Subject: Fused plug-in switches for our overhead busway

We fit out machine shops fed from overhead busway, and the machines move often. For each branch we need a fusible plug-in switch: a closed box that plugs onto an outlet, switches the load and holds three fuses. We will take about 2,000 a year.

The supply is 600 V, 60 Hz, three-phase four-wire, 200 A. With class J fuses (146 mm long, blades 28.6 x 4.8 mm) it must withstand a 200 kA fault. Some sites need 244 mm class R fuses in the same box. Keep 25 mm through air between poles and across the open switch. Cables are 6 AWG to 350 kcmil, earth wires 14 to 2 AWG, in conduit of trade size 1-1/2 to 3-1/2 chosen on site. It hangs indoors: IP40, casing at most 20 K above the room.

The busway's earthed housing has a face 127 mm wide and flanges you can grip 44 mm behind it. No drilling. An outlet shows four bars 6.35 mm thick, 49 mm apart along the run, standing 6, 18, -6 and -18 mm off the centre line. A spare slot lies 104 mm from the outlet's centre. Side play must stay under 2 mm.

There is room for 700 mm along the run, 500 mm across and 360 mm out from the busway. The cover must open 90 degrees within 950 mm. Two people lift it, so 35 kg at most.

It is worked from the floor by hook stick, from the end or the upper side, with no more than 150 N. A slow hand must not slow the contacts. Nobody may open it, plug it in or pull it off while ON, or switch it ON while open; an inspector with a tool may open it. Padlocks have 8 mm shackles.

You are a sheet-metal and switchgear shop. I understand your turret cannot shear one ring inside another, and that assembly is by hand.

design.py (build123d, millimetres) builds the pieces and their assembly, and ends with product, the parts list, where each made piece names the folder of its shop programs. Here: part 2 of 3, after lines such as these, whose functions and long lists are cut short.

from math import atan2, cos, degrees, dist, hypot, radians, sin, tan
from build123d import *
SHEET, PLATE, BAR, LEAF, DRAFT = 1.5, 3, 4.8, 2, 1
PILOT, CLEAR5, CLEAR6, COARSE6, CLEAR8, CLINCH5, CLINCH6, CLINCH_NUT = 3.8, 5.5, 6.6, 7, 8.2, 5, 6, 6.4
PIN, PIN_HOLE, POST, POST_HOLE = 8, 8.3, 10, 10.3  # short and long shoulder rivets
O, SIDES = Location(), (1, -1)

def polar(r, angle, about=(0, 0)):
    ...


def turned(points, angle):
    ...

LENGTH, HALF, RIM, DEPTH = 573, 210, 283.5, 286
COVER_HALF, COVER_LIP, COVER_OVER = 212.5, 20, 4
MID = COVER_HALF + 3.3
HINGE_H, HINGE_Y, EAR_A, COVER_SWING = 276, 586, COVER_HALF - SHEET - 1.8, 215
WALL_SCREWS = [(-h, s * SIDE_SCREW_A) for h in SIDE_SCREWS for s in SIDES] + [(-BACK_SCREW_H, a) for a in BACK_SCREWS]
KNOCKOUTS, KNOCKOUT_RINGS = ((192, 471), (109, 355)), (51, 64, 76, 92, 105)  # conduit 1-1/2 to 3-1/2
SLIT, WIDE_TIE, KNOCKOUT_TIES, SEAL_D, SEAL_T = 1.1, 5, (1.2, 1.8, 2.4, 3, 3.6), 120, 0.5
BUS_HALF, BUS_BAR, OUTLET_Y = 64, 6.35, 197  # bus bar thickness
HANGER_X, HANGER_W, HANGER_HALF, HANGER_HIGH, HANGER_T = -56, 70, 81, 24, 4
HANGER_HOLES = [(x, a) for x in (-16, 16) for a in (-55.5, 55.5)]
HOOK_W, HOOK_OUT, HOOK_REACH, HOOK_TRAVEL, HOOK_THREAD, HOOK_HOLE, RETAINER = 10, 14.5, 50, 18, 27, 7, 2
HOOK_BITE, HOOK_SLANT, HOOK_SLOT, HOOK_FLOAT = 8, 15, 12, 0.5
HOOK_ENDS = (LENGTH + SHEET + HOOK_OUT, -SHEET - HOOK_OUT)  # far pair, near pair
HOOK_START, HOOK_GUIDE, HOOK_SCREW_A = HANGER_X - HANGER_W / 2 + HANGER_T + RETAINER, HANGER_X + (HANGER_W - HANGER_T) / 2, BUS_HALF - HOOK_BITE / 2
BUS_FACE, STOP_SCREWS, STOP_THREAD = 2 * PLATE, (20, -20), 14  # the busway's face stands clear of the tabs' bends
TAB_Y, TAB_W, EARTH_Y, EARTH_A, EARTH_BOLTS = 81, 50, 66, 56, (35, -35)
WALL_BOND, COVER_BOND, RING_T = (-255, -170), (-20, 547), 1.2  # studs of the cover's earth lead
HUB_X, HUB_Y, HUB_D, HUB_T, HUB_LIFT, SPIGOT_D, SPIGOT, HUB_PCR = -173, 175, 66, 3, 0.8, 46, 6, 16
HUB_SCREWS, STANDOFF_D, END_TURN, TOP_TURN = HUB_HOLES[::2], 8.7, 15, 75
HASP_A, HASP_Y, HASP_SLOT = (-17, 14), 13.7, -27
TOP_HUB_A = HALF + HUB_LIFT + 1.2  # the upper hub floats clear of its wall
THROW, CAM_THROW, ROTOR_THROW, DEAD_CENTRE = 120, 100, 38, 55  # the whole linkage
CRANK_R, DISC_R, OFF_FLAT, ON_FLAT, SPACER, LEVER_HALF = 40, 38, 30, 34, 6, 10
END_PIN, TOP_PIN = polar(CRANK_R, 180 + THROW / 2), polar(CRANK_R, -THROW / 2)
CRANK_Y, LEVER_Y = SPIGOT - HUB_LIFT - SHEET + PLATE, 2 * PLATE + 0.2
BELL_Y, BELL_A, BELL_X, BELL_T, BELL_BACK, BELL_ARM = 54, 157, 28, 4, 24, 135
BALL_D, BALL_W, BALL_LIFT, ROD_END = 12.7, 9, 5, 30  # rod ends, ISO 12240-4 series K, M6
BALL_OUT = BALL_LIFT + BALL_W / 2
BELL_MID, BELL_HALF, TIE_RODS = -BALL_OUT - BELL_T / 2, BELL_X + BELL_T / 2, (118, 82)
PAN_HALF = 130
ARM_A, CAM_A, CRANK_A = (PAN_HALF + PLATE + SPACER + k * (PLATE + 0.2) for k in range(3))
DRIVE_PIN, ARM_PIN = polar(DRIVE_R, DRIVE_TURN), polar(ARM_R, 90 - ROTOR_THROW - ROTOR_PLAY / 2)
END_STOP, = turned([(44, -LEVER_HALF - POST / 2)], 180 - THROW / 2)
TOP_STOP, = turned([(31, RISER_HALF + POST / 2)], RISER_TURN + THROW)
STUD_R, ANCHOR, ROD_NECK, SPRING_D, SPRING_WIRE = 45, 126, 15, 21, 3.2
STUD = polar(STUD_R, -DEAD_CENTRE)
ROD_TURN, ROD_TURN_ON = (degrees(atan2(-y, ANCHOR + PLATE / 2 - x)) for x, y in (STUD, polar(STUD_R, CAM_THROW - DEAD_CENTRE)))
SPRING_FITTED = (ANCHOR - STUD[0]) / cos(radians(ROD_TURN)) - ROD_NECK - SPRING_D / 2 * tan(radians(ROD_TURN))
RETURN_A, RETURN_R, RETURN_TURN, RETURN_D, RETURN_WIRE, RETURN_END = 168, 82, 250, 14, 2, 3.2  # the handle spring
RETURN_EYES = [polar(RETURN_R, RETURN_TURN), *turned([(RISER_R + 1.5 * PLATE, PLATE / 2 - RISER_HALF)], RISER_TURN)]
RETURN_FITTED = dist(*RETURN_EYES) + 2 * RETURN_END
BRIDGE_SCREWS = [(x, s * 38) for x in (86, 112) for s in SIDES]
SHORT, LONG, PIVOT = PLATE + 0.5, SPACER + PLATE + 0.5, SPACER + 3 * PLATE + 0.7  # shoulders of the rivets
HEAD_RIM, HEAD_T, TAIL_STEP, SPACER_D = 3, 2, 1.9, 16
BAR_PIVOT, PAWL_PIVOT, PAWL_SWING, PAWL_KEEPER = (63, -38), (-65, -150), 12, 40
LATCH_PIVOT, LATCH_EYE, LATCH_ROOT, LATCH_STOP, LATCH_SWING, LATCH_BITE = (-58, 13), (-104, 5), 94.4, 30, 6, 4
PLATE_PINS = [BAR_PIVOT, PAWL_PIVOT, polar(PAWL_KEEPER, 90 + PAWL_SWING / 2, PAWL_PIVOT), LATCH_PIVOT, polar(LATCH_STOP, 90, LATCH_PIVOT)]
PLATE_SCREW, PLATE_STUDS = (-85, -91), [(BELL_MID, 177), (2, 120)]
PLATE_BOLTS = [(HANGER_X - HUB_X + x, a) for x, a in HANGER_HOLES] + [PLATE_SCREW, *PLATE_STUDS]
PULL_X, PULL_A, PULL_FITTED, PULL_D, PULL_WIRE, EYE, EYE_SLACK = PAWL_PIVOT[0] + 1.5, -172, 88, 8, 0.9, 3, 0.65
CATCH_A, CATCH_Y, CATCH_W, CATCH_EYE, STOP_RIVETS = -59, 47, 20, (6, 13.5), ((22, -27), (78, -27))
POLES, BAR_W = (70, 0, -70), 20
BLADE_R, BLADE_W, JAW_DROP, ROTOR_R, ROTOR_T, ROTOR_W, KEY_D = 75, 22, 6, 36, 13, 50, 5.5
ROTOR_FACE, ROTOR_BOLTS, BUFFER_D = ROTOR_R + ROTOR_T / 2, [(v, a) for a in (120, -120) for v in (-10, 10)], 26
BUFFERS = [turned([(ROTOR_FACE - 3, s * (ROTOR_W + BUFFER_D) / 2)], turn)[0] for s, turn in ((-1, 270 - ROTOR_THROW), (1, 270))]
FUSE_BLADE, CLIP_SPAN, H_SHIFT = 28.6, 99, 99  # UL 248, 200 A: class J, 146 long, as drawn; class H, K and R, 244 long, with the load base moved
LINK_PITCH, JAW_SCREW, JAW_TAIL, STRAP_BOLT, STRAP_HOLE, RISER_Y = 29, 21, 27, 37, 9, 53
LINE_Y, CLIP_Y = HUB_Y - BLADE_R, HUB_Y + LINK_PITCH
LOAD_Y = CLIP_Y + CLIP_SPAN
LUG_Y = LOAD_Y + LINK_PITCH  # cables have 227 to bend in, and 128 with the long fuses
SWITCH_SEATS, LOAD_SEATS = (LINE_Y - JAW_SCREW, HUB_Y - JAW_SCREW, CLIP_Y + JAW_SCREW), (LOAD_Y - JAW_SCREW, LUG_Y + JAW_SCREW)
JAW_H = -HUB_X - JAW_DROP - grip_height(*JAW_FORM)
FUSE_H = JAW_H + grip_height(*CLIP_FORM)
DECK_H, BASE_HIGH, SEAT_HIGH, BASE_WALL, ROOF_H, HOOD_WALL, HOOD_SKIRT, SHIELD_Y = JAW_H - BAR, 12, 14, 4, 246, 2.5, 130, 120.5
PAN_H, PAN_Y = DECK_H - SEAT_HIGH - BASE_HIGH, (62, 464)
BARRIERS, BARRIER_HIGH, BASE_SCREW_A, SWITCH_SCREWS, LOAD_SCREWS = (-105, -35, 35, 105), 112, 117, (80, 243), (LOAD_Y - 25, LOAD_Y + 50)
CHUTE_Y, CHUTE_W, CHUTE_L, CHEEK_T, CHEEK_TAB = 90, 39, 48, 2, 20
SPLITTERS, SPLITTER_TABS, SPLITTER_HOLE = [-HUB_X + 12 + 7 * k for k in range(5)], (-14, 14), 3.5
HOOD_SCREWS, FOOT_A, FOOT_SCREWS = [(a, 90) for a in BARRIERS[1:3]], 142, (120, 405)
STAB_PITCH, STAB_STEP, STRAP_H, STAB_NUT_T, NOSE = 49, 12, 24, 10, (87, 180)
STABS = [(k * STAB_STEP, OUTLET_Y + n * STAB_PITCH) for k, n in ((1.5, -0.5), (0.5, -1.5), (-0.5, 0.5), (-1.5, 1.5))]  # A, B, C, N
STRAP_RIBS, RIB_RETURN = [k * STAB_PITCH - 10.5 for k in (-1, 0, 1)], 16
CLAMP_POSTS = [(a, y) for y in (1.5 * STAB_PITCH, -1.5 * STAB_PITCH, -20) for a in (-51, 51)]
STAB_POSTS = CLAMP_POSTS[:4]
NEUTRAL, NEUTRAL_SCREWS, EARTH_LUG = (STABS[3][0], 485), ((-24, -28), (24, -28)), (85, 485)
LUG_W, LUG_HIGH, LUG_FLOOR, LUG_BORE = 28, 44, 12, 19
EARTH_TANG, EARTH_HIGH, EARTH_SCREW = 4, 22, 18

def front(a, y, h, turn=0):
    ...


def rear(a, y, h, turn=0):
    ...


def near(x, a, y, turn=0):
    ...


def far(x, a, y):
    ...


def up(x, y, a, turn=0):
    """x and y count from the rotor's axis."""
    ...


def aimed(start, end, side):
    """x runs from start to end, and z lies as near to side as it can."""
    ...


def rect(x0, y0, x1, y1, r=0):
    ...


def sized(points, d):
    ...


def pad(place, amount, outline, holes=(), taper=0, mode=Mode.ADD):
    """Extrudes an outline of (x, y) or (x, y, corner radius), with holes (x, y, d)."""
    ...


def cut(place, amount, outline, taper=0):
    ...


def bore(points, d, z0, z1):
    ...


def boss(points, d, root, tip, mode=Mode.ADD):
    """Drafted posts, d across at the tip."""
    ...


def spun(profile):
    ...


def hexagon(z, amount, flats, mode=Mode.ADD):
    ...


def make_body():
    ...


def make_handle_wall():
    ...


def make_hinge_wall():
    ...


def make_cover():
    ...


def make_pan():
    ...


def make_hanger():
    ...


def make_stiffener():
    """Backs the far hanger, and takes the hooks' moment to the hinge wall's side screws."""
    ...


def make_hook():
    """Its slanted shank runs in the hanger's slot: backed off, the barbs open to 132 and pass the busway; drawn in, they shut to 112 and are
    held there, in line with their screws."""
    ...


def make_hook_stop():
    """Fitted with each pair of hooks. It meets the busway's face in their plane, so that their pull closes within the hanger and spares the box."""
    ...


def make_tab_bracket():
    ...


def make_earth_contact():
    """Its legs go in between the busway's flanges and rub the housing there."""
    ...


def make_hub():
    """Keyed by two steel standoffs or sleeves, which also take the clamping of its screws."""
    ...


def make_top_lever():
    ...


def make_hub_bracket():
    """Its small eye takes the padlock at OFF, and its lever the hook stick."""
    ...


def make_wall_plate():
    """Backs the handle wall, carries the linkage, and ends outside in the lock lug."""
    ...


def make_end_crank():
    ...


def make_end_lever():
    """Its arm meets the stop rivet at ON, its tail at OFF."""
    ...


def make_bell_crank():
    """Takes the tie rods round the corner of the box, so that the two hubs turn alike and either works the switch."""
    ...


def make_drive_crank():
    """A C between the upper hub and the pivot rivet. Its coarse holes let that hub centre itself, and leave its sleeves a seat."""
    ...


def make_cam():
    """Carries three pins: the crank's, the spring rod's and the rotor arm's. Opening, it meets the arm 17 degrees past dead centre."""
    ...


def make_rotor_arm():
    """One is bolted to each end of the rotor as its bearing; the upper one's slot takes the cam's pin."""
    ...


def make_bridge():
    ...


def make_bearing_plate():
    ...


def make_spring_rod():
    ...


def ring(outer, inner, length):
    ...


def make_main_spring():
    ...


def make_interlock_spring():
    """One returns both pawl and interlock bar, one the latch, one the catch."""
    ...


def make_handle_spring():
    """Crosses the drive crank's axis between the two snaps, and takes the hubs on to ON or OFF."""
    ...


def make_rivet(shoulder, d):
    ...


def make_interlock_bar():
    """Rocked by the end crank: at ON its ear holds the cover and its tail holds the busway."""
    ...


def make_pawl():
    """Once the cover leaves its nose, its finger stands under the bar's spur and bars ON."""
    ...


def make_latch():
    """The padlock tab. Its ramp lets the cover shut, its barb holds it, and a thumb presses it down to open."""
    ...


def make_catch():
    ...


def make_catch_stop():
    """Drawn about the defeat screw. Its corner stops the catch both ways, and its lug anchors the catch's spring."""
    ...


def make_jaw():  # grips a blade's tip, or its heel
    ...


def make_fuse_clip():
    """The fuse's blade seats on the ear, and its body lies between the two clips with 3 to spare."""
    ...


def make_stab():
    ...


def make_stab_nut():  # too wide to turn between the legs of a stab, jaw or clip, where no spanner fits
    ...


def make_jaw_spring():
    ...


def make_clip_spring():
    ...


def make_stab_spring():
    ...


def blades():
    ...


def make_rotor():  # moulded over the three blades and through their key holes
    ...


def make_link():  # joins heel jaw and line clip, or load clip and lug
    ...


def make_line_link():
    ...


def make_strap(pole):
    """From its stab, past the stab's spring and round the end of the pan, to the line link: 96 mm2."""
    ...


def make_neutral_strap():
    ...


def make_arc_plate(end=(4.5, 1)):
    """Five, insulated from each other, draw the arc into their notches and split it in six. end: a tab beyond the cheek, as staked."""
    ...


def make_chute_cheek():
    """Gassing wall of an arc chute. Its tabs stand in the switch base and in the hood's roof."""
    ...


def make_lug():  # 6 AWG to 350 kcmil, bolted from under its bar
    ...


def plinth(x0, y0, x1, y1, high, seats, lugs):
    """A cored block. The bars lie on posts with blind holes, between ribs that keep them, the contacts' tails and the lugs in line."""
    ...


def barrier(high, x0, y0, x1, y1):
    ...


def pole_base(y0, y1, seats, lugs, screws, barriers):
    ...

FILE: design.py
def make_switch_base():
    """With the hood it shuts each line jaw and its arc in a cell, which the blade enters by a slot too narrow for a finger."""
    top, deck = ROOF_H - PAN_H, BASE_HIGH + SEAT_HIGH
    with BuildPart() as p:
        pole_base(50, 259, SWITCH_SEATS, (), SWITCH_SCREWS, [(56, SHIELD_Y, top - BASE_HIGH), (SHIELD_Y, 177, 26), (177, 253, BARRIER_HIGH)])
        barrier(top - BASE_HIGH, BARRIERS[0], SHIELD_Y, BARRIERS[3], SHIELD_Y)
        for a in POLES:
            cut(Pos(a, SHIELD_Y, top), -93, rect(-5.2, -8, 5.2, 8), DRAFT)
            pad(Pos(a, LINE_Y - STRAP_BOLT, BASE_HIGH), SEAT_HIGH, rect(-13.5, -12, 13.5, 12, 2), taper=DRAFT)  # cages the strap's nut
            cut(Pos(a, LINE_Y - STRAP_BOLT, deck), -12, rect(-10.5, -9, 10.5, 9, 1), DRAFT)
            for x in (a + s * (CHUTE_W + CHEEK_T) / 2 for s in SIDES):
                pad(Pos(x, CHUTE_Y, BASE_HIGH), SEAT_HIGH, rect(-4, -14, 4, 14, 2), taper=DRAFT)
                cut(Pos(x, CHUTE_Y, deck), -13, cheek_slot(0.25), DRAFT)
        boss(HOOD_SCREWS, 9.6, BASE_HIGH, top)
        boss(HOOD_SCREWS, PILOT, top, top - 12, Mode.SUBTRACT)
    return p.part


def make_load_base():
    with BuildPart() as p:
        pole_base(LOAD_Y - 42, LOAD_Y + 70, LOAD_SEATS, [LUG_Y], LOAD_SCREWS, [(LOAD_Y - 36, LOAD_Y + 64, BARRIER_HIGH)])
    return p.part


def make_neutral_base():
    with BuildPart() as p:
        plinth(-36, -42, 36, 26, STRAP_H - SHEET - SEAT_HIGH, [(0, -JAW_SCREW)], [(0, 0)])
        for tip in (0, 17):
            boss(NEUTRAL_SCREWS, 11, 6, tip)
        boss(NEUTRAL_SCREWS, PILOT, 0, 13, Mode.SUBTRACT)
    return p.part


def cheek_slot(play):
    return rect(-CHEEK_T / 2 - play, -CHEEK_TAB / 2 - play, CHEEK_T / 2 + play, CHEEK_TAB / 2 + play)


def hood_room(grow=0):
    with BuildPart() as p:
        pad(Pos(Z=-HOOD_SKIRT), HOOD_SKIRT + grow, rect(-109.5 - grow, 41 - grow, 109.5 + grow, 140, 4 + grow), taper=DRAFT)
        fillet(p.edges().group_by(Axis.Z)[-1], 1 + grow)
    return p.part


def make_hood():  # covers the whole travel of the blades' tips, and vents by a slit toward the back
    with BuildPart() as p:
        add(hood_room(HOOD_WALL))
        add(hood_room(), mode=Mode.SUBTRACT)
        for a in BARRIERS[1:3]:
            pad(Pos(a, 0), 2 - HOOD_SKIRT, rect(-1.8, 38, 1.8, 52), taper=0.55)
        add(hood_room(HOOD_WALL), mode=Mode.INTERSECT)
        split(bisect_by=Plane((0, SHIELD_Y + 1, 0), z_dir=(0, -1, -0.02)))
        for a in POLES:
            for s in SIDES:
                cut(Pos(a + s * (CHUTE_W + CHEEK_T) / 2, CHUTE_Y), HOOD_WALL, cheek_slot(0.25))
        bore(HOOD_SCREWS, CLEAR5, 0, HOOD_WALL)
    return p.part


def make_stab_insulator():
    w, l, seat, tip = NOSE[0] / 2, NOSE[1] / 2, STRAP_H - SHEET, 2 * STRAP_H
    rib = [(w - 2, 1.6), (w - 2, -RIB_RETURN), (w - 5, -RIB_RETURN), (w - 5, -1.6)]
    with BuildPart() as p:
        pad(Pos(Z=seat), -BASE_WALL, rect(-w - 16, -l - 6, w + 16, l + 6, 6), taper=DRAFT)
        for end in (0, tip):
            pad(Pos(Z=seat), end - seat, rect(-w, -l, w, l, 5), taper=DRAFT)
        cut(Pos(Z=tip), 3 - tip, rect(3 - w, 3 - l, w - 3, l - 3, 3), DRAFT)
        for y in (-STAB_PITCH, 0, STAB_PITCH):
            pad(Pos(0, y, 3), tip - 3, rect(1.5 - w, -2.2, w - 1.5, 2.2), taper=DRAFT)
        for y in STRAP_RIBS:  # their returned ends keep the stabs 57 apart over the surface
            pad(Pos(0, y), -22, rib + [(-a, v) for a, v in reversed(rib)], taper=DRAFT)
        for a, y in STABS:
            cut(Pos(-a, y - OUTLET_Y), 3, rect(-20.5, -BAR_W / 2 - 0.4, 20.5, BAR_W / 2 + 0.4, 0.5))
        boss(CLAMP_POSTS, 11, seat - 1, -BAR)
        boss(STAB_POSTS, PILOT, seat, seat - 12.5, Mode.SUBTRACT)
        boss(CLAMP_POSTS, PILOT, -BAR, 11 - BAR, Mode.SUBTRACT)
    return p.part


def make_stab_clamp():  # takes the thrust of plugging in
    w, l = NOSE[0] / 2, NOSE[1] / 2 + 12
    with BuildPart() as p:
        pad(O, PLATE, rect(-w - 15, -l, w + 15, l, 6), sized(CLAMP_POSTS, CLEAR5))
        for y in STRAP_RIBS:  # each window takes a stab's spring and the rib beside it
            cut(Pos(0, y), PLATE, rect(-w, -24, w, 2.5, 3))
        cut(Pos(STABS[3][0], STABS[3][1] - OUTLET_Y), PLATE, rect(-19, -10, 19, 10, 3))
    return p.part


# Bought parts
def hex_screw(d, length, flats, high, washer=0, washer_t=0, point=0.6):
    with BuildPart() as p:
        spun([(0, -length), (d / 2 - point / 2, -length), (d / 2, point - length), (d / 2, 0), (0, 0)])
        if washer:
            spun([(0, 0), (washer / 2, 0), (washer / 2, washer_t), (0, washer_t)])
        hexagon(washer_t, high, flats)
        if washer:
            bore([(0, 0)], flats - 2.5, washer_t + high - 0.4, washer_t + high)
    return p.part


def round_screw(d, length, head, high, crown, key):
    edge = high - (head - crown) / 2
    with BuildPart() as p:
        spun([(0, -length), (d / 2, -length), (d / 2, 0), (head / 2, 0), (head / 2, edge), (crown / 2, high), (0, high)])
        hexagon(high, -0.55 * high, key, Mode.SUBTRACT)
    return p.part


def set_screw(d, length):
    with BuildPart() as p:
        spun([(0, 0), (d / 2, 0), (d / 2, 0.6 - length), (d / 2 - 0.6, -length), (0, -length)])
        hexagon(0, -0.4 * d, d / 2, Mode.SUBTRACT)
    return p.part


def nut(d, flats, high, collar=0):
    with BuildPart() as p:
        hexagon(0, high, flats)
        if collar:
            spun([(0, high), (0.47 * flats, high), (0.4 * flats, high + collar), (0, high + collar)])
        bore([(0, 0)], d, 0, high + collar)
    return p.part


def solid_rivet(d, grip):
    head = [(d / 2, 0), (0.87 * d, 0), (0.6 * d, 0.42 * d), (0, 0.6 * d)]
    with BuildPart() as p:
        spun(head + [(r, -grip - z) for r, z in reversed(head)])
    return p.part


def clinch_stud(d, length):
    with BuildPart() as p:
        spun([(0, 0), (d / 2, 0), (d / 2, length - 0.6), (d / 2 - 0.6, length), (0, length)])
    return p.part


def clinch_nut():
    with BuildPart() as p:
        spun([(2.5, -0.9), (CLINCH_NUT / 2, -0.9), (CLINCH_NUT / 2, 0), (4.35, 0), (4.35, 2), (2.5, 2)])
    return p.part


def threaded_rod(length):
    with BuildPart() as p:
        spun([(0, -length), (3, -length), (3, 0), (0, 0)])
    return p.part


def clevis_pin(length):
    with BuildPart() as p:
        spun([(0, -length), (PIN / 2 - 1, -length), (PIN / 2, 2 - length), (PIN / 2, 0), (7, 0), (7, 3), (0, 3)])
    return p.part


def rod_end():
    with BuildPart() as p:
        Cylinder(10, 6.75)
        with Locations(Pos(ROD_END, 0) * Rot(Y=-90)):
            for d, length, mode in ((10, 21, Mode.ADD), (13, 5, Mode.ADD), (6, 14, Mode.SUBTRACT)):
                Cylinder(d / 2, length, align=(Align.CENTER, Align.CENTER, Align.MIN), mode=mode)
        Sphere(BALL_D / 2 + 0.03, mode=Mode.SUBTRACT)
    return p.part


def rod_end_ball():
    with BuildPart() as p:
        Sphere(BALL_D / 2)
        add(ring(BALL_D + 1, 6.03, BALL_W).moved(Pos(Z=-BALL_W / 2)), mode=Mode.INTERSECT)
    return p.part


def earth_lug():
    start, end = EARTH_SCREW - 9.5, EARTH_SCREW + 9.5
    with BuildPart() as p:
        pad(Location(Plane.YZ.offset(-9.5)), 19, sized([(-9, 0), (end, 0), (end, EARTH_HIGH), (start, EARTH_HIGH), (start, EARTH_TANG), (-9, EARTH_TANG)], 1))
        bore([(0, 0)], 6.4, 0, EARTH_TANG)
        bore([(0, EARTH_SCREW)], 6, 9, EARTH_HIGH)
        with Locations((0, EARTH_SCREW, 9.6)):
            Cylinder(4.1, 19, rotation=(90, 0, 0), mode=Mode.SUBTRACT)
    return p.part


def fuse():  # UL class J, 200 A, without the bolt slots in its blades
    with BuildPart() as p:
        Box(BAR, 146, FUSE_BLADE)
        Cylinder(41.3 / 2, 76, rotation=(90, 0, 0))
    return p.part


if __name__ == "__main__":
    hub, hanger, hook, arm, jaw, clip, stab = make_hub(), make_hanger(), make_hook(), make_rotor_arm(), make_jaw(), make_fuse_clip(), make_stab()
    jaw_spring, clip_spring, stab_spring, pull_spring = make_jaw_spring(), make_clip_spring(), make_stab_spring(), make_interlock_spring()
    link, line_link, arc_plate, cheek, lug, stab_nut = make_link(), make_line_link(), make_arc_plate(), make_chute_cheek(), make_lug(), make_stab_nut()
    short_rivet, long_rivet, pivot_rivet = make_rivet(SHORT, PIN), make_rivet(LONG, POST), make_rivet(PIVOT, POST)
    spacer, buffer, standoff, ball_spacer = ring(SPACER_D, POST + 0.2, SPACER), ring(BUFFER_D, POST, 15.5), ring(STANDOFF_D, 6, 15), ring(10, 6.2, BALL_LIFT)
    screw, link_screw = (hex_screw(4.8, length, 8, 3.5, 10.5, 0.9, 1.5) for length in (13, 19))
    flange_screw, hanger_screw, rotor_screw = (hex_screw(5, length, 8, 4, 11, 1) for length in (12, 16, 25))
    lug_bolt, bolt = (hex_screw(8, length, 13, 5.3, 16, 1.6) for length in (16, 20))
    wall_screw, cap_screw, earth_bolt, long_bolt = hex_screw(5, 10, 8, 3.5, 10.5, 0.9), round_screw(6, 10, 10, 6, 9, 5), hex_screw(6, 25, 10, 4), hex_screw(6, 30, 10, 4)
    nut6, jam_nut, lock5, lock6, wall_nut = nut(6, 10, 5.2), nut(6, 10, 3.2), nut(5, 8, 4.7, 1.5), nut(6, 10, 5.2, 1.8), clinch_nut()
    stud, crank_stud, lug_screw, eye, ball = clinch_stud(5, 12), clinch_stud(6, 30), set_screw(16, 20), rod_end(), rod_end_ball()
    END, ROD, FLIP = Pos(X=HUB_X), up(*STUD, CRANK_A, ROD_TURN), Rot(X=180)
    BELL = Pos(HUB_X + BELL_MID, BELL_Y, MID + BELL_A) * Rot(X=180 + THROW / 2 - BELL_ARM)
    BELL_PIN = front(BELL_A, BELL_Y, BELL_HALF + 0.5 + PLATE - HUB_X - BELL_MID)
    CRANK_PINS = [END * far(*END_PIN, CRANK_Y + PLATE), BELL * Pos(BELL_T - BELL_HALF, *polar(CRANK_R, BELL_ARM)) * Rot(Y=90),
                  BELL * Pos(BELL_HALF, *polar(CRANK_R, BELL_ARM - 90)) * Rot(Y=90), up(*TOP_PIN, TOP_HUB_A - SPIGOT - PLATE) * FLIP]
    BALLS = [at * Pos(Z=BALL_OUT) for at in CRANK_PINS]
    EYES = [aimed(BALLS[k].position, BALLS[other].position, Plane(BALLS[k]).z_dir) for k, other in enumerate((1, 0, 3, 2))]
    TIES = [EYES[k] * Pos(X=((EYES[k].position - EYES[k + 1].position).length + length) / 2) * Rot(Y=90) for k, length in zip((0, 2), TIE_RODS)]
    RETURN = aimed(*[up(*at, RETURN_A).position for at in RETURN_EYES], (0, 0, 1)) * Pos(X=-RETURN_END) * Rot(Y=90) * Rot(Z=90)
    SEAT, ROD_GUIDE = ROD * Pos(ROD_NECK, 0, PLATE / 2) * Rot(Y=90), up(ANCHOR + PLATE / 2, 0, CRANK_A + PLATE / 2).position
    CATCH = rear(CATCH_A, CATCH_Y, DEPTH - SHEET)
    PULLS = [Pos(HUB_X + PULL_X + EYE_SLACK, LEVER_Y - PLATE / 2, MID + PULL_A) * Rot(Y=90) * Rot(Z=90),
             Pos(HUB_X + LATCH_EYE[0], HASP_Y - 0.4, MID + LATCH_EYE[1] + EYE_SLACK) * Rot(Z=90),
             CATCH * Pos(CATCH_EYE[0] + EYE_SLACK, -CATCH_W / 2 - 1.5 * PLATE, CATCH_EYE[1]) * Rot(Y=90) * Rot(Z=90)]
    BONDS = [near(*WALL_BOND, LENGTH), rear(*COVER_BOND, DEPTH - SHEET)]
    ROTOR, HUB_FACE = up(0, 0, 0, 270 - ROTOR_THROW), -SHEET - HUB_LIFT - HUB_T
    ROTOR_SCREWS = [ROTOR * Pos(ROTOR_FACE - ROTOR_T, v, a) * Rot(Y=-90) for v, a in ROTOR_BOLTS]
    BUFFER_POSTS = [up(*at, s * PAN_HALF) * Rot(X=90 + 90 * s) for s in SIDES for at in BUFFERS]
    SIDE_BOLTS = [up(*at, s * (PAN_HALF + PLATE)) * Rot(X=90 - 90 * s) for s in SIDES for at in BRIDGE_SCREWS[:3 + s]]
    TOP_SCREWS = [up(*at, TOP_HUB_A - SPIGOT) for at in turned(HUB_SCREWS, TOP_TURN)]
    HINGES = [Pos(-HINGE_H, HINGE_Y, MID) * Rot(X=flip) for flip in (0, 180)]
    HOOKS = [Pos(0, y, MID) * Rot(X=flip) for y in HOOK_ENDS for flip in (0, 180)]
    HOOK_SCREWS = [at * Pos(HANGER_X - HANGER_W / 2 - HOOK_FLOAT, 0, HOOK_SCREW_A) * Rot(Y=-90) for at in HOOKS]
    JAWS = [front(a, y, JAW_H, 180) for y in (LINE_Y, HUB_Y) for a in POLES]
    CLIPS = [front(a, y, JAW_H, turn) for y, turn in ((CLIP_Y, 0), (LOAD_Y, 180)) for a in POLES]
    FINGERS = [rear(*at, STRAP_H) for at in STABS]
    LUGS = [front(a, LUG_Y, JAW_H) for a in POLES] + [front(*NEUTRAL, STRAP_H + BAR, -90)]
    EARTH = front(*EARTH_LUG, SHEET, -90)
    EARTH_NUTS = [front(EARTH_BOLTS[0], EARTH_Y, SHEET), EARTH * Pos(Z=EARTH_TANG)]
    RINGS = [at * Pos(Z=5.2) for at in EARTH_NUTS]
    assembly = Compound(children=[
        front(0, 0, 0) * make_body(),  # Body-1
        *[Pos(-h, y, MID + HALF - SHEET) * FLIP * ring(SEAL_D, 0, SEAL_T) for h, y in KNOCKOUTS],  # Knockout seal
        near(0, 0, 0) * make_handle_wall(),  # Handle wall-1
        far(0, 0, LENGTH) * make_hinge_wall(),  # Hinge wall-1
        rear(0, 0, DEPTH) * make_cover(),  # Cover-1
        rear(0, 0, PAN_H) * make_pan(),  # Pan-1
        near(HANGER_X, 0, -SHEET) * hanger,  # Hanger-1
        far(HANGER_X, 0, LENGTH + SHEET) * hanger,  # Hanger-2
        near(0, 0, LENGTH) * make_stiffener(),  # Stiffener-1
        *[at * Pos(0, HOOK_W / 2, HOOK_SCREW_A) * Rot(X=90) * hook for at in HOOKS],  # Hook
        *[near(0, 0, y + HOOK_W / 2) * make_hook_stop() for y in HOOK_ENDS],  # Hook stop
        rear(0, TAB_Y, 0) * make_tab_bracket(),  # Tab bracket-1
        rear(0, EARTH_Y, -PLATE) * make_earth_contact(),  # Earth contact-1
        END * near(0, 0, -SHEET - HUB_LIFT, END_TURN) * hub,  # Hub-1
        up(0, 0, TOP_HUB_A, TOP_TURN) * hub,  # Hub-2
        END * near(0, 0, HUB_FACE, END_TURN) * make_hub_bracket(),  # Hub bracket-1
        up(0, 0, TOP_HUB_A + HUB_T, TOP_TURN - 90) * make_top_lever(),  # Top lever-1
        END * near(0, 0, PLATE) * make_wall_plate(),  # Wall plate-1
        END * near(0, 0, CRANK_Y) * make_end_crank(),  # End crank-1
        END * near(0, 0, CRANK_Y + PLATE) * make_end_lever(),  # End lever-1
        BELL * Pos(Z=-BELL_BACK) * make_bell_crank(),  # Bell crank-1
        BELL_PIN * clevis_pin(75),  # Clevis pin-1
        BELL_PIN * Pos(Z=-2 * (BELL_HALF + PLATE + 1)) * ring(15, PIN, 1),  # Pin retainer-1
        *[at * eye for at in EYES],  # Rod end
        *[at * ball for at in BALLS],  # Rod end ball
        TIES[0] * threaded_rod(TIE_RODS[0]),  # End tie rod-1
        TIES[1] * threaded_rod(TIE_RODS[1]),  # Top tie rod-1
        *[at * Pos(X=ROD_END) * Rot(Y=90) * jam_nut for at in EYES],  # Jam nut
        *[at * ball_spacer for at in CRANK_PINS],  # Ball spacer
        *[CRANK_PINS[k] * Pos(Z=-t) * crank_stud for k, t in ((0, PLATE), (1, BELL_T), (3, PLATE))],  # Crank stud
        CRANK_PINS[2] * Pos(Z=-BELL_T) * FLIP * long_bolt,  # Crank bolt-1
        *[at * Pos(Z=BALL_W / 2) * lock6 for at in BALLS],  # Crank nut
        up(0, 0, CRANK_A) * make_drive_crank(),  # Drive crank-1
        up(0, 0, CAM_A) * make_cam(),  # Cam-1
        up(0, 0, PAN_HALF) * make_bridge(),  # Bridge-1
        up(0, 0, -PAN_HALF - PLATE) * make_bearing_plate(),  # Bearing plate-1
        *[ROTOR * flip * Pos(Z=ARM_A) * arm for flip in (O, FLIP)],  # Rotor arm
        *[at * buffer for at in BUFFER_POSTS],  # Buffer
        RETURN * make_handle_spring(),  # Handle spring-1
        ROD * make_spring_rod(),  # Spring rod-1
        SEAT * make_main_spring(),  # Main spring-1
        END * near(0, 0, LEVER_Y) * make_interlock_bar(),  # Interlock bar-1
        END * near(*PAWL_PIVOT, LEVER_Y) * make_pawl(),  # Pawl-1
        END * near(0, 0, LEVER_Y) * make_latch(),  # Latch-1
        *[at * pull_spring for at in PULLS],  # Interlock spring
        CATCH * make_catch(),  # Catch-1
        CATCH * make_catch_stop(),  # Catch stop-1
        *[CATCH * Pos(*at, PLATE) * solid_rivet(4, SHEET + PLATE) for at in STOP_RIVETS],  # Cover rivet
        *[END * far(*at, PLATE) * short_rivet for at in PLATE_PINS],  # Short rivet
        *[up(*at, CAM_A + PLATE) * short_rivet for at in (STUD, DRIVE_PIN)],  # Short rivet
        up(*ARM_PIN, CAM_A) * FLIP * short_rivet,  # Short rivet-8
        END * far(*END_STOP, PLATE) * long_rivet,  # Long rivet-1
        up(0, 0, -PAN_HALF - PLATE) * FLIP * long_rivet,  # Long rivet-2
        *[up(*at, PAN_HALF + PLATE) * pivot_rivet for at in ((0, 0), TOP_STOP)],  # Pivot rivet
        *[at * pivot_rivet for at in BUFFER_POSTS],  # Pivot rivet
        *[ROTOR * flip * Pos(Z=PAN_HALF + PLATE) * spacer for flip in (O, FLIP)],  # Spacer
        rear(0, OUTLET_Y, STRAP_H) * make_stab_insulator(),  # Stab insulator-1
        front(0, OUTLET_Y, STRAP_H + BAR) * make_stab_clamp(),  # Stab clamp-1
        *[at * stab for at in FINGERS],  # Stab
        *[at * Pos(Z=-BAR - LEAF) * stab_spring for at in FINGERS],  # Stab spring
        front(0, 0, STRAP_H) * make_strap(0),  # Strap A-1
        front(0, 0, STRAP_H) * make_strap(1),  # Strap B-1
        front(0, 0, STRAP_H) * make_strap(2),  # Strap C-1
        front(*NEUTRAL, STRAP_H) * make_neutral_strap(),  # Neutral strap-1
        front(*NEUTRAL, SHEET) * make_neutral_base(),  # Neutral base-1
        front(0, 0, PAN_H) * make_switch_base(),  # Switch base-1
        front(0, 0, PAN_H) * make_load_base(),  # Load base-1
        front(0, 0, ROOF_H) * make_hood(),  # Hood-1
        *[at * Pos(Z=-BAR) * line_link for at in JAWS[:3]],  # Line link
        *[front(a, y, DECK_H) * link for y in (HUB_Y, LOAD_Y) for a in POLES],  # Link
        *[at * jaw for at in JAWS],  # Contact jaw
        *[at * Pos(Z=-BAR - SHEET) * jaw_spring for at in JAWS],  # Jaw spring
        *[at * clip for at in CLIPS],  # Fuse clip
        *[at * Pos(Z=-BAR - LEAF) * clip_spring for at in CLIPS],  # Clip spring
        *[front(a, CHUTE_Y, h) * arc_plate for a in POLES for h in SPLITTERS],  # Arc plate
        *[front(a, CHUTE_Y, DECK_H, 90 * s) * Rot(X=90) * Pos(Z=CHUTE_W / 2) * cheek for a in POLES for s in SIDES],  # Chute cheek
        ROTOR * make_rotor(),  # Rotor-1
        *[ROTOR * blade for blade in blades()],  # Contact blade
        *[front(a, CLIP_Y + CLIP_SPAN / 2, FUSE_H) * fuse() for a in POLES],  # Fuse
        *[at * lug for at in LUGS],  # Lug
        EARTH * earth_lug(),  # Earth lug-1
        *[at * Pos(Z=LUG_HIGH) * lug_screw for at in LUGS],  # Lug screw
        EARTH * Pos(0, EARTH_SCREW, EARTH_HIGH + 4) * set_screw(6, 16),  # Earth lug screw-1
        *[at * Pos(Z=-BAR - t) * FLIP * bolt for places, t in ((JAWS, SHEET), (CLIPS + FINGERS, LEAF)) for at in places],  # Joint bolt
        *[at * Pos(0, STRAP_BOLT, BAR) * bolt for at in JAWS[:3]],  # Joint bolt
        *[at * Pos(Z=LEAF) * stab_nut for at in JAWS + CLIPS + FINGERS],  # Stab nut
        *[at * Pos(0, STRAP_BOLT, -BAR - STAB_NUT_T) * Rot(Z=90) * stab_nut for at in JAWS[:3]],  # Stab nut
        *[at * Pos(Z=-BAR) * FLIP * lug_bolt for at in LUGS],  # Lug bolt
        *[at * Pos(0, JAW_SCREW, LEAF) * link_screw for at in JAWS + CLIPS],  # Link screw
        *[at * Pos(0, JAW_SCREW) * link_screw for at in (*LUGS[:3], LUGS[3] * Rot(Z=-90))],  # Link screw
        *[far(*at, SHEET) * wall_nut for at in WALL_SCREWS],  # Wall nut
        *[near(*at, LENGTH - SHEET) * wall_nut for at in WALL_SCREWS],  # Wall nut
        *[near(*at, -SHEET) * wall_screw for at in WALL_SCREWS],  # Wall screw
        *[far(*at, LENGTH + SHEET) * wall_screw for at in WALL_SCREWS],  # Wall screw
        *[rear(NEUTRAL[0] + a, NEUTRAL[1] + y, 0) * screw for a, y in NEUTRAL_SCREWS],  # Back screw
        *[rear(a, OUTLET_Y + y, 0) * screw for a, y in STAB_POSTS],  # Back screw
        *[rear(s * FOOT_A, y, 0) * wall_screw for s in SIDES for y in FOOT_SCREWS],  # Wall screw
        *[front(a, OUTLET_Y + y, STRAP_H + BAR + PLATE) * screw for a, y in CLAMP_POSTS],  # Inner screw
        *[front(*at, ROOF_H + HOOD_WALL) * screw for at in HOOD_SCREWS],  # Inner screw
        *[near(HANGER_X + x, a, -SHEET - HANGER_T) * hanger_screw for x, a in HANGER_HOLES],  # Hanger screw
        *[far(HANGER_X + x, a, LENGTH + SHEET + HANGER_T) * hanger_screw for x, a in HANGER_HOLES],  # Hanger screw
        END * near(*PLATE_SCREW, -SHEET) * flange_screw,  # Flange screw-1
        *[at * flange_screw for at in SIDE_BOLTS],  # Flange screw
        *[front(s * BASE_SCREW_A, y, PAN_H + BASE_WALL) * flange_screw for y in SWITCH_SCREWS + LOAD_SCREWS for s in SIDES],  # Flange screw
        *[at * rotor_screw for at in ROTOR_SCREWS],  # Rotor screw
        *[END * far(*at, -SHEET) * stud for at in PLATE_STUDS],  # Stud
        *[at * Pos(Z=-SHEET) * stud for at in BONDS],  # Stud
        *[END * far(*at, PLATE) * lock5 for at in PLATE_BOLTS],  # Lock nut
        *[near(HANGER_X + x, a, LENGTH - PLATE) * lock5 for x, a in HANGER_HOLES],  # Lock nut
        *[at * Pos(Z=-ROTOR_T - PLATE) * FLIP * lock5 for at in ROTOR_SCREWS],  # Lock nut
        *[at * Pos(Z=RING_T) * lock5 for at in BONDS],  # Lock nut
        *[at * Pos(Z=-PLATE - SHEET) * FLIP * lock5 for at in SIDE_BOLTS],  # Lock nut
        *[END * near(*at, CRANK_Y + PLATE) * standoff for at in turned(HUB_SCREWS, END_TURN)],  # Standoff
        *[END * near(*at, HUB_FACE - PLATE) * cap_screw for at in turned(HUB_SCREWS, END_TURN)],  # Hub screw
        *[at * ring(STANDOFF_D, CLEAR6, SPIGOT + HUB_T) for at in TOP_SCREWS],  # Hub sleeve
        *[at * Pos(Z=SPIGOT + HUB_T + PLATE) * round_screw(6, 25, 10, 6, 9, 5) for at in TOP_SCREWS],  # Top screw
        *[at * Pos(Z=-PLATE) * FLIP * ring(12, 6.4, 1.6) for at in TOP_SCREWS],  # Top washer
        *[at * Pos(Z=-PLATE - 1.6) * FLIP * lock6 for at in TOP_SCREWS],  # Top nut
        *[at * long_bolt for at in HOOK_SCREWS],  # Hook screw
        *[at * Pos(Z=-HANGER_T - RETAINER) * ring(11, 6, 1) for at in HOOK_SCREWS],  # Retainer
        *[front(a, y, HANGER_T / 2 - HOOK_GUIDE) * hex_screw(6, 16, 10, 4) for y in HOOK_ENDS for a in STOP_SCREWS],  # Stop screw
        rear(EARTH_BOLTS[0], EARTH_Y, -PLATE - SHEET) * earth_bolt,  # Earth bolt-1
        rear(*EARTH_LUG, 0) * earth_bolt,  # Earth bolt-2
        rear(EARTH_BOLTS[1], EARTH_Y, -PLATE - SHEET) * hex_screw(6, 16, 10, 4),  # Tab bolt-1
        *[at * nut6 for at in EARTH_NUTS],  # Nut
        CATCH * Pos(Z=PLATE) * nut6,  # Nut-3
        *[at * Pos(Z=RING_T) * lock6 for at in RINGS],  # Earth nut
        front(EARTH_BOLTS[1], EARTH_Y, SHEET) * lock6,  # Earth nut-3
        front(CATCH_A, CATCH_Y, DEPTH + 0.15) * round_screw(6, 12, 12, 4.6, 7.3, 3),  # Defeat screw-1
        *[at * Pos(Z=COVER_HALF) * round_screw(6, 16, 10.5, 3.3, 5.5, 4) for at in HINGES],  # Hinge screw
        *[at * Pos(Z=EAR_A) * ring(12, 6.4, 1.6) for at in HINGES],  # Hinge washer
        *[at * Pos(Z=EAR_A - SHEET) * FLIP * lock6 for at in HINGES],  # Hinge nut
    ])

    def n(name, first, last=None):
        """Copies 1 to first, or first to last."""
        return [f"{name}-{k}" for k in (range(first, last + 1) if last else range(1, first + 1))]

    def made(material, finish, *names, **more):
        return {name: {"folder": name.lower().replace(" ", "_"), "material": material, "finish": finish, **more} for name in names}

    def fastener(bought, threads, *names):
        return {name: {"bought": bought, "finish": "zinc steel", "material": "steel", "threads": threads} for name in names}

    def thread(male, d, pitch, length):
        return [{"male": male, "d": d, "pitch": pitch, "from": [0, 0, 0], "to": [0, 0, -length]}]

    def put(way, travel, *lots):
        return [{"put": [lot] if isinstance(lot, str) else lot, "from": way, "travel": travel} for lot in lots]

    def group(name, first, *steps):
        return {"group": name, "steps": [{"put": [first]}, *steps]}

    def contact(k, fork, spring, face, end):
        """Contact k is set on that face of its bar and bolted tight on a gauge blade; nut and spring slide on from the bar's end."""
        return [*put(face, 20, fork), *put(end, 45, f"Stab nut-{k}", spring), *put(-Vector(face), 25, f"Joint bolt-{k}")]

    def crank_pin(k, pin):
        return [pin, f"Ball spacer-{k}", f"Rod end ball-{k}", f"Crank nut-{k}"]

    def tie(name, rod, first):
        steps = [put(-Plane(EYES[k - 1]).x_dir, 20, f"Jam nut-{k}", [f"Rod end-{k}", f"Rod end ball-{k}"]) for k in (first, first + 1)]
        return group(name, rod, *steps[0], *steps[1])

    def hinge(name, moves, place, axis, span=None, on="box", **more):
        return {"name": name, "type": "hinge", "on": on, "moves": moves, "at": place.position, "axis": axis, **({"range": span} if span else {}), **more}

    FRONT, REAR, NEAR, FAR, UP, DOWN = (-1, 0, 0), (1, 0, 0), (0, -1, 0), (0, 1, 0), (0, 0, 1), (0, 0, -1)
    STRAPS = ["Strap A-1", "Strap B-1", "Strap C-1", "Neutral strap-1"]
    BLADE_WAY = Plane(ROTOR).x_dir
    product = {
        "name": "Fusible busway plug-in switch, 200 A",
        "yearly": 2000,
        "pieces": {
            **made("steel DC01", "#9a9c94 paint", "Body", "Handle wall", "Hinge wall", "Cover", "Pan"),
            **made("steel DC01", "zinc steel", "Arc plate", set=True),
            **made("vulcanised fibre", "#8a4a3a plastic", "Chute cheek"),
            # What is bent of these is the cold-forming grade S355MC, which bears a radius of one thickness
            **made("structural steel S355", "#9a9c94 paint", "Hanger"),
            **made("structural steel S355", "zinc steel", "Tab bracket", "Hub bracket", "Top lever", "Wall plate", "Hook", "Hook stop", "Stiffener", "End crank", "End lever", "Bell crank",
                   "Drive crank", "Cam", "Rotor arm", "Bridge", "Bearing plate", "Spring rod", "Interlock bar", "Pawl", "Latch", "Catch", "Catch stop", "Stab nut"),
            **made("cold-heading steel C10C", "zinc steel", "Short rivet", "Long rivet", "Pivot rivet", set=True),
            **made("spring steel", "blackened steel", "Main spring", "Handle spring", "Interlock spring", "Jaw spring", "Clip spring", "Stab spring"),
            **made("phosphor bronze", "tin", "Earth contact"),
            **made("copper CuCr1Zr", "silver", "Contact jaw", "Fuse clip", "Stab"),  # greased
            **made("copper ETP", "silver", "Contact blade"),
            **made("copper ETP", "tin", "Link", "Line link"),
            **made("copper ETP", "#b4552b plastic", "Strap A", "Strap B", "Strap C", "Neutral strap"),  # epoxy coat, bare at the joints
            **made("aluminium 6061-T6", "tin", "Lug"),
            **made("BMC", "#3a3a3c plastic", "Switch base", "Load base", "Neutral base", "Stab insulator"),
            **made("BMC", "#9c2f24 plastic", "Rotor"),
            **made("GPO-3 laminate", "#9c2f24 plastic", "Stab clamp"),
            **made("PBT-GF30 V0", "grey plastic", "Hood"),
            **made("PA6-GF30", "black plastic", "Hub"),
            "Fuse": {"bought": "class J fuse 200 A 600 V", "finish": "white plastic", "material": "copper", "grams": 360},
            # The serrated heads cut through the paint and earth walls and pan.
            **fastener("serrated hex washer head screw M5x10", thread(True, 5, 0.8, 10), "Wall screw"),
            **fastener("hex washer head tapping screw ST4.8x13-F", thread(True, 4.8, -1.6, 13), "Back screw", "Inner screw"),
            **fastener("hex washer head tapping screw ST4.8x19-F", thread(True, 4.8, -1.6, 19), "Link screw"),
            **fastener("hex flange screw M5x12", thread(True, 5, 0.8, 12), "Flange screw"),
            **fastener("hex flange screw M5x16", thread(True, 5, 0.8, 16), "Hanger screw"),
            **fastener("hex bolt M8x20 with captive conical spring washer", thread(True, 8, 1.25, 20), "Joint bolt"),
            **fastener("hex bolt M8x16 with captive conical spring washer", thread(True, 8, 1.25, 16), "Lug bolt"),
            **fastener("hex flange screw M5x25", thread(True, 5, 0.8, 25), "Rotor screw"),
            **fastener("rod end ISO 12240-4 K M6", [{"male": False, "d": 6, "pitch": 1, "from": [ROD_END, 0, 0], "to": [ROD_END - 14, 0, 0]}], "Rod end"),
            **fastener("rod end ISO 12240-4 K M6", [], "Rod end ball"),
            **fastener("clevis pin ISO 2341 A 8 x 75", [], "Clevis pin"),
            **fastener("spacer 6.2 x 10 x 5", [], "Ball spacer"),
            "Earth lug": {"bought": "set screw lug 14 to 2 AWG", "finish": "tin", "material": "aluminium",
                          "threads": [{"male": False, "d": 6, "pitch": 1, "from": [0, EARTH_SCREW, EARTH_HIGH], "to": [0, EARTH_SCREW, 9]}]},
            "Knockout seal": {"bought": "self-adhesive sealing disc 120 x 0.5", "finish": "black plastic", "material": "PC V0"},
            "Buffer": {"bought": "polyurethane buffer bush 10 x 26 x 15.5, 90 Shore A", "finish": "#c8902a rubber", "material": "rubber PU"},
            "Pin retainer": {"bought": "push-on retaining clip 8 mm", "finish": "blackened steel", "material": "spring steel"},
            "Retainer": {"bought": "push-on retaining clip 6 mm", "finish": "blackened steel", "material": "spring steel"},
            "Spacer": {"bought": "spacer 10.2 x 16 x 6", "finish": "zinc steel", "material": "steel"},
            "Hub screw": {"bought": "ISO4762 M6x10", "finish": "blackened steel"},  # with a locking patch
            "Top screw": {"bought": "ISO4762 M6x25", "finish": "blackened steel"},
            "Hub sleeve": {"bought": "compression limiter for M6, 9 long", "finish": "zinc steel", "material": "steel"},
            "Hook screw": {"bought": "ISO4017 M6x30"},  # takes 2.8 N m at most, and has a locking patch
            "Hinge screw": {"bought": "ISO7380 M6x16", "finish": "blackened steel"},
            "Stud": {"bought": "STUD M5x12", "finish": "#9a9c94 paint"},  # the flush head is painted with its sheet, the thread masked
            **{name: {"bought": size} for name, size in {
                "Lug screw": "ISO4026 M16x20", "Earth lug screw": "ISO4026 M6x16", "Cover rivet": "RIVET 4x4.5",
                "Standoff": "STANDOFF M6x15", "Wall nut": "CLINCH M5", "Lock nut": "ISO7040 M5", "Earth bolt": "ISO4017 M6x25",
                "Tab bolt": "ISO4017 M6x16", "Stop screw": "ISO4017 M6x16", "Nut": "ISO4032 M6", "Earth nut": "ISO7040 M6", "Top washer": "ISO7089 M6",
                "Crank stud": "STUD M6x30", "Crank bolt": "ISO4017 M6x30", "Crank nut": "ISO7040 M6", "Jam nut": "ISO4035 M6",
                "End tie rod": f"ROD M6x{TIE_RODS[0]}", "Top tie rod": f"ROD M6x{TIE_RODS[1]}",
                "Defeat screw": "ISO7045 M6x12", "Hinge washer": "ISO7089 M6", "Hinge nut": "ISO7040 M6", "Top nut": "ISO7040 M6"}.items()},
        },
        "bodies": {
            "box": ["Body-1"],
            "end hub": ["Hub-1", "Hub bracket-1", "End crank-1", "End lever-1", *n("Standoff", 2), *n("Hub screw", 2), *crank_pin(1, "Crank stud-1")],
            "end tie": ["End tie rod-1", *n("Rod end", 2), *n("Jam nut", 2)],
            "bell crank": ["Bell crank-1", *crank_pin(2, "Crank stud-2"), *crank_pin(3, "Crank bolt-1")],
            "top tie": ["Top tie rod-1", *n("Rod end", 3, 4), *n("Jam nut", 3, 4)],
            "top hub": ["Hub-2", "Top lever-1", "Drive crank-1", *n("Hub sleeve", 2), *n("Top screw", 2), *n("Top washer", 2), *n("Top nut", 2), *crank_pin(4, "Crank stud-3")],
            "cam": ["Cam-1", *n("Short rivet", 6, 8)],
            "rod": ["Spring rod-1"],
            "rotor": ["Rotor-1", *n("Contact blade", 3), *n("Rotor arm", 2), *n("Rotor screw", 4), *n("Lock nut", 12, 15)],
            "bar": ["Interlock bar-1"],
            "pawl": ["Pawl-1"],
            "latch": ["Latch-1"],
            "cover": ["Cover-1", "Catch stop-1", *n("Cover rivet", 2), "Stud-4", "Lock nut-17"],
            "catch": ["Catch-1", "Defeat screw-1", "Nut-3"],
            **{f"fuse {k}": [f"Fuse-{k}"] for k in (1, 2, 3)},
            **{f"hook {k}": [f"Hook-{k}"] for k in range(1, 5)},
            **{f"hook screw {k}": [f"Hook screw-{k}", f"Retainer-{k}"] for k in range(1, 5)},
        },
        "joins": [
            *[[rivet, plate, "stake"] for plate, rivets in {
                "Wall plate-1": [*n("Short rivet", 5), "Long rivet-1"], "Cam-1": n("Short rivet", 6, 8), "Bridge-1": n("Pivot rivet", 4),
                "Bearing plate-1": ["Long rivet-2", *n("Pivot rivet", 5, 6)]}.items() for rivet in rivets],
            *[[plate, cheek, "stake"] for k in (1, 2, 3) for plate in n("Arc plate", 5 * k - 4, 5 * k) for cheek in n("Chute cheek", 2 * k - 1, 2 * k)],
            *[["Rotor-1", blade, "overmould"] for blade in n("Contact blade", 3)],
            *[[*pair, "press"] for pair in zip(n("Stud", 4), ["Handle wall-1"] * 2 + ["Hinge wall-1", "Cover-1"])],  # clinched before painting
            *[[*pair, "press"] for pair in zip(n("Standoff", 2) + n("Crank stud", 3), ["End lever-1"] * 3 + ["Bell crank-1", "Drive crank-1"])],  # clinched
            *[[copy, "Body-1", "press"] for copy in n("Wall nut", 20)],  # clinched before painting
            *[[copy, "Body-1", "glue"] for copy in n("Knockout seal", 2)],
            ["Pin retainer-1", "Clevis pin-1", "clamp"],
            *[[f"Retainer-{k}", f"Hook screw-{k}", "clamp"] for k in range(1, 5)],
        ],

        "joints": [
            hinge("switch", "end hub", END * near(0, 0, 0), FAR, [0, THROW], holds_by=["Interlock bar-1", "End crank-1"]),
            hinge("bell crank", "bell crank", BELL, FRONT, [0, THROW]),
            hinge("top hub", "top hub", up(0, 0, HALF), UP, [0, THROW]),
            *[{"name": name, "type": "ball", "on": on, "moves": name, "at": BALLS[k].position, "axis": Plane(BALLS[k]).z_dir,
               "range": {"tilt": [-13, 13], "lean": [-13, 13], "turn": [-130, 130]}} for name, on, k in (("end tie", "end hub", 0), ("top tie", "top hub", 3))],
            hinge("cam", "cam", up(0, 0, CAM_A), UP, [-1, CAM_THROW + 1]),
            hinge("rod", "rod", ROD, DOWN, [-2, CAM_THROW + ROD_TURN - ROD_TURN_ON + 2], on="cam"),
            hinge("rotor", "rotor", ROTOR, UP, [-1, ROTOR_THROW + 1]),  # the buffers give a degree at each end
            hinge("interlock", "bar", END * near(*BAR_PIVOT, LEVER_Y), NEAR, [0, 8]),
            hinge("pawl", "pawl", END * near(*PAWL_PIVOT, LEVER_Y), NEAR, [0, PAWL_SWING]),
            hinge("latch", "latch", END * near(*LATCH_PIVOT, LEVER_Y), NEAR, [0, LATCH_SWING]),
            hinge("cover", "cover", HINGES[0], DOWN, [0, COVER_SWING], holds_by=["Latch-1", "Cover-1"], after={"latch": LATCH_SWING}),
            hinge("defeat", "catch", CATCH, FRONT, [0, 90], on="cover"),
            *[{"name": f"fuse {k}", "type": "slide", "on": "box", "moves": f"fuse {k}", "at": front(a, CLIP_Y + CLIP_SPAN / 2, FUSE_H).position,
               "axis": FRONT, "range": [0, 130], "comes_out": True, "after": {"latch": LATCH_SWING, "cover": 90},
               "holds_by": [f"Fuse clip-{k}", f"Fuse-{k}"]}
              for k, a in enumerate(POLES, 1)],
            *[{"name": f"hook swing {k}", "type": "ball", "on": "box", "moves": f"hook screw {k}", "at": (at * Pos(Z=-HOOK_FLOAT - HANGER_T / 2)).position,
               "axis": FRONT, "range": {"tilt": [-5, 5], "lean": [-5, 5], "turn": [-360, 360 * (HOOK_TRAVEL + 1)]}} for k, at in enumerate(HOOK_SCREWS, 1)],
            *[{"name": f"hook screw {k}", "type": "screw", "pitch": 1, "on": f"hook screw {k}", "moves": f"hook {k}", "at": at.position,
               "axis": REAR, "range": [0, 360 * HOOK_TRAVEL]} for k, at in enumerate(HOOK_SCREWS, 1)],
        ],
        "stops": [
            *[{"joint": "switch", "at": at, "between": ["End lever-1", "Long rivet-1"]} for at in (0, THROW)],
            *[{"joint": "latch", "at": at, "between": ["Latch-1", "Short rivet-5"]} for at in (0, LATCH_SWING)],
            *[{"joint": "defeat", "at": at, "between": ["Catch-1", "Catch stop-1"]} for at in (0, 90)],
            # Mounted, the cover's free edge meets the busway at 208 degrees, before it reaches the hinge ears
            {"joint": "cover", "at": COVER_SWING, "between": ["Cover-1", "Hinge wall-1"]},
            *[{"joint": f"hook screw {k}", "at": 360 * HOOK_TRAVEL, "between": [f"Hook-{k}", "Hanger-2" if k < 3 else "Hanger-1"]} for k in range(1, 5)],
        ],
        "loops": [
            *[{"type": "ball", "between": [tie, "bell crank"], "at": BALLS[k].position, "axis": Plane(BALLS[k]).z_dir} for tie, k in (("end tie", 1), ("top tie", 2))],
            *[{"type": "slot", "between": [f"hook {k}", "box"], "at": (at * Pos(HOOK_GUIDE, s * HOOK_W / 2, HOOK_SCREW_A)).position, "axis": FAR,
               "along": Plane(at * Rot(Y=-HOOK_SLANT)).x_dir} for k, at in enumerate(HOOKS, 1) for s in SIDES],  # both edges of the slanted shank
        ],
        "followers": [
            # The crank pushes the cam only to dead centre; from there the main spring throws it ahead through the free play
            {"joint": "cam", "between": ["Short rivet-7", "Drive crank-1"], "pushed": True},
            {"joint": "rod", "between": ["Spring rod-1", "Bridge-1"], "pushed": True},  # it slides and rocks in the bridge's slot
            {"joint": "rotor", "between": ["Rotor arm-1", "Short rivet-8"], "pushed": True},
            {"joint": "interlock", "between": ["Interlock bar-1", "End crank-1"], "toward": -1},
            {"joint": "pawl", "between": ["Pawl-1", "Cover-1", "Interlock bar-1"], "toward": 1},  # it feels the cover, and locks only the bar
        ],
        "springs": [
            {"copy": "Main spring-1", "from": ["rod", SEAT.position], "to": ["box", (SEAT * Pos(Z=SPRING_FITTED)).position]},
            {"copy": "Handle spring-1", "from": ["box", RETURN.position], "to": ["top hub", (RETURN * Pos(Z=RETURN_FITTED)).position]},
            *[{"copy": copy, "from": [one, at.position], "to": [other, (at * Pos(Z=PULL_FITTED)).position]}
              for copy, at, one, other in zip(n("Interlock spring", 3), PULLS, ("pawl", "latch", "catch"), ("bar", "box", "cover"))],
        ],
        "order": [
            *[group(f"stab {k}", strap, *contact(12 + k, f"Stab-{k}", f"Stab spring-{k}", REAR, FAR)) for k, strap in enumerate(STRAPS[:3], 1)],
            group("stab 4", STRAPS[3], *contact(16, "Stab-4", "Stab spring-4", REAR, NEAR), *put(FRONT, 20, "Lug-4"), *put(REAR, 25, "Lug bolt-4")),
            group("stabs", "Stab insulator-1", *put(FRONT, 110, *[f"@stab {k}" for k in (1, 2, 3, 4)], "Stab clamp-1", n("Inner screw", 6))),
            *[group(f"line {k}", f"Line link-{k}", *contact(k, f"Contact jaw-{k}", f"Jaw spring-{k}", FRONT, FAR)) for k in (1, 2, 3)],
            *[group(f"heel {k}", f"Link-{k}", *contact(3 + k, f"Contact jaw-{3 + k}", f"Jaw spring-{3 + k}", FRONT, NEAR),
                    *contact(6 + k, f"Fuse clip-{k}", f"Clip spring-{k}", FRONT, FAR)) for k in (1, 2, 3)],
            *[group(f"load {k}", f"Link-{3 + k}", *contact(9 + k, f"Fuse clip-{3 + k}", f"Clip spring-{3 + k}", FRONT, NEAR),
                    *put(FRONT, 90, f"Lug-{k}"), *put(REAR, 25, f"Lug bolt-{k}")) for k in (1, 2, 3)],
            *[group(f"chute {k}", f"Chute cheek-{2 * k}", *put(UP, 20, n("Arc plate", 5 * k - 4, 5 * k), f"Chute cheek-{2 * k - 1}")) for k in (1, 2, 3)],
            group("crank", "Drive crank-1", *put(UP, 35, "Crank stud-3")),
            group("cam", "Cam-1", *put(DOWN, 20, "Rotor arm-1", "Short rivet-8"), *put(UP, 80, "Spring rod-1", "Short rivet-6", "@crank"),
                  {"put": ["Short rivet-7"], "path": [[0, 0, 15], [-40, 0, 0]]}, *put((*polar(1, ROD_TURN), 0), 120, "Main spring-1")),
            # A fixture holds the main spring compressed until the pivot rivet is upset
            group("mechanism", "Bridge-1", *put(DOWN, 25, n("Buffer", 2), n("Pivot rivet", 3, 4)), *put(UP, 50, "Spacer-1"),
                  {"put": ["@cam"], "turn": {"at": ROD_GUIDE, "axis": FAR, "angle": 11},
                   "path": [[-14, -5.2, 2.7], [0, 0, 80]]}, *put(UP, 90, n("Pivot rivet", 2)),
                  {"put": ["Handle spring-1"], "in_place": "opened"}),  # stretched and hooked in
            group("bearing", "Bearing plate-1", *put(UP, 25, n("Buffer", 3, 4), n("Pivot rivet", 5, 6)), *put(DOWN, 35, "Spacer-2", "Rotor arm-2", "Long rivet-2")),
            # The rotor is moulded round its blades, not pushed onto them
            {"group": "rotor", "steps": [{"put": n("Contact blade", 3)}, *put(BLADE_WAY, 70, "Rotor-1")]},
            group("chassis", "Pan-1", *put(FRONT, 160, ["Switch base-1", "Load base-1"], n("Flange screw", 8, 15), n("Stab nut", 17, 19),
                                           *[f"@{name} {k}" for name in ("line", "heel", "load") for k in (1, 2, 3)], n("Link screw", 15), n("Lug screw", 3), "@rotor"),
                  *put(UP, 40, "@mechanism", n("Flange screw", 2, 5)), *put(DOWN, 40, "@bearing", n("Flange screw", 6, 7), n("Lock nut", 18, 21)),
                  *put(UP, 15, n("Lock nut", 22, 23)), *put(-BLADE_WAY, 27, n("Rotor screw", 4)), *put(BLADE_WAY, 15, n("Lock nut", 12, 15))),
            tie("end tie", "End tie rod-1", 1), tie("top tie", "Top tie rod-1", 3),
            group("bell crank", "Bell crank-1", *put(FRONT, 35, "Crank stud-2"), *put(REAR, 30, "Ball spacer-2", "@end tie", "Crank nut-2")),
            group("end crank", "End lever-1", *put(FAR, 20, n("Standoff", 2)), *put(NEAR, 35, "Crank stud-1", "End crank-1")),
            group("handle wall", "Handle wall-1", *put(NEAR, 20, n("Stud", 2))),
            group("handle end", "Wall plate-1",
                  *put(FAR, 170, ["Interlock bar-1", "Pawl-1", "Latch-1"], "@end crank", [*n("Short rivet", 5), "Long rivet-1"]),
                  {"put": n("Interlock spring", 2), "in_place": "opened"},  # stretched and hooked in
                  *put(NEAR, 50, "@handle wall", ["Hanger-1", "Hub-1"], "Hub bracket-1", ["Flange screw-1", *n("Hanger screw", 4), *n("Hub screw", 2)]),
                  *put(FAR, 90, [*n("Lock nut", 7), "Ball spacer-1"], "@bell crank", "Crank nut-1"), *put(FRONT, 110, "Clevis pin-1"), *put(REAR, 15, "Pin retainer-1")),
            group("hinge end", "Hinge wall-1", *put(FAR, 40, "Stud-3", "Hanger-2", n("Hanger screw", 5, 8)), *put(NEAR, 20, "Stiffener-1", n("Lock nut", 8, 11))),
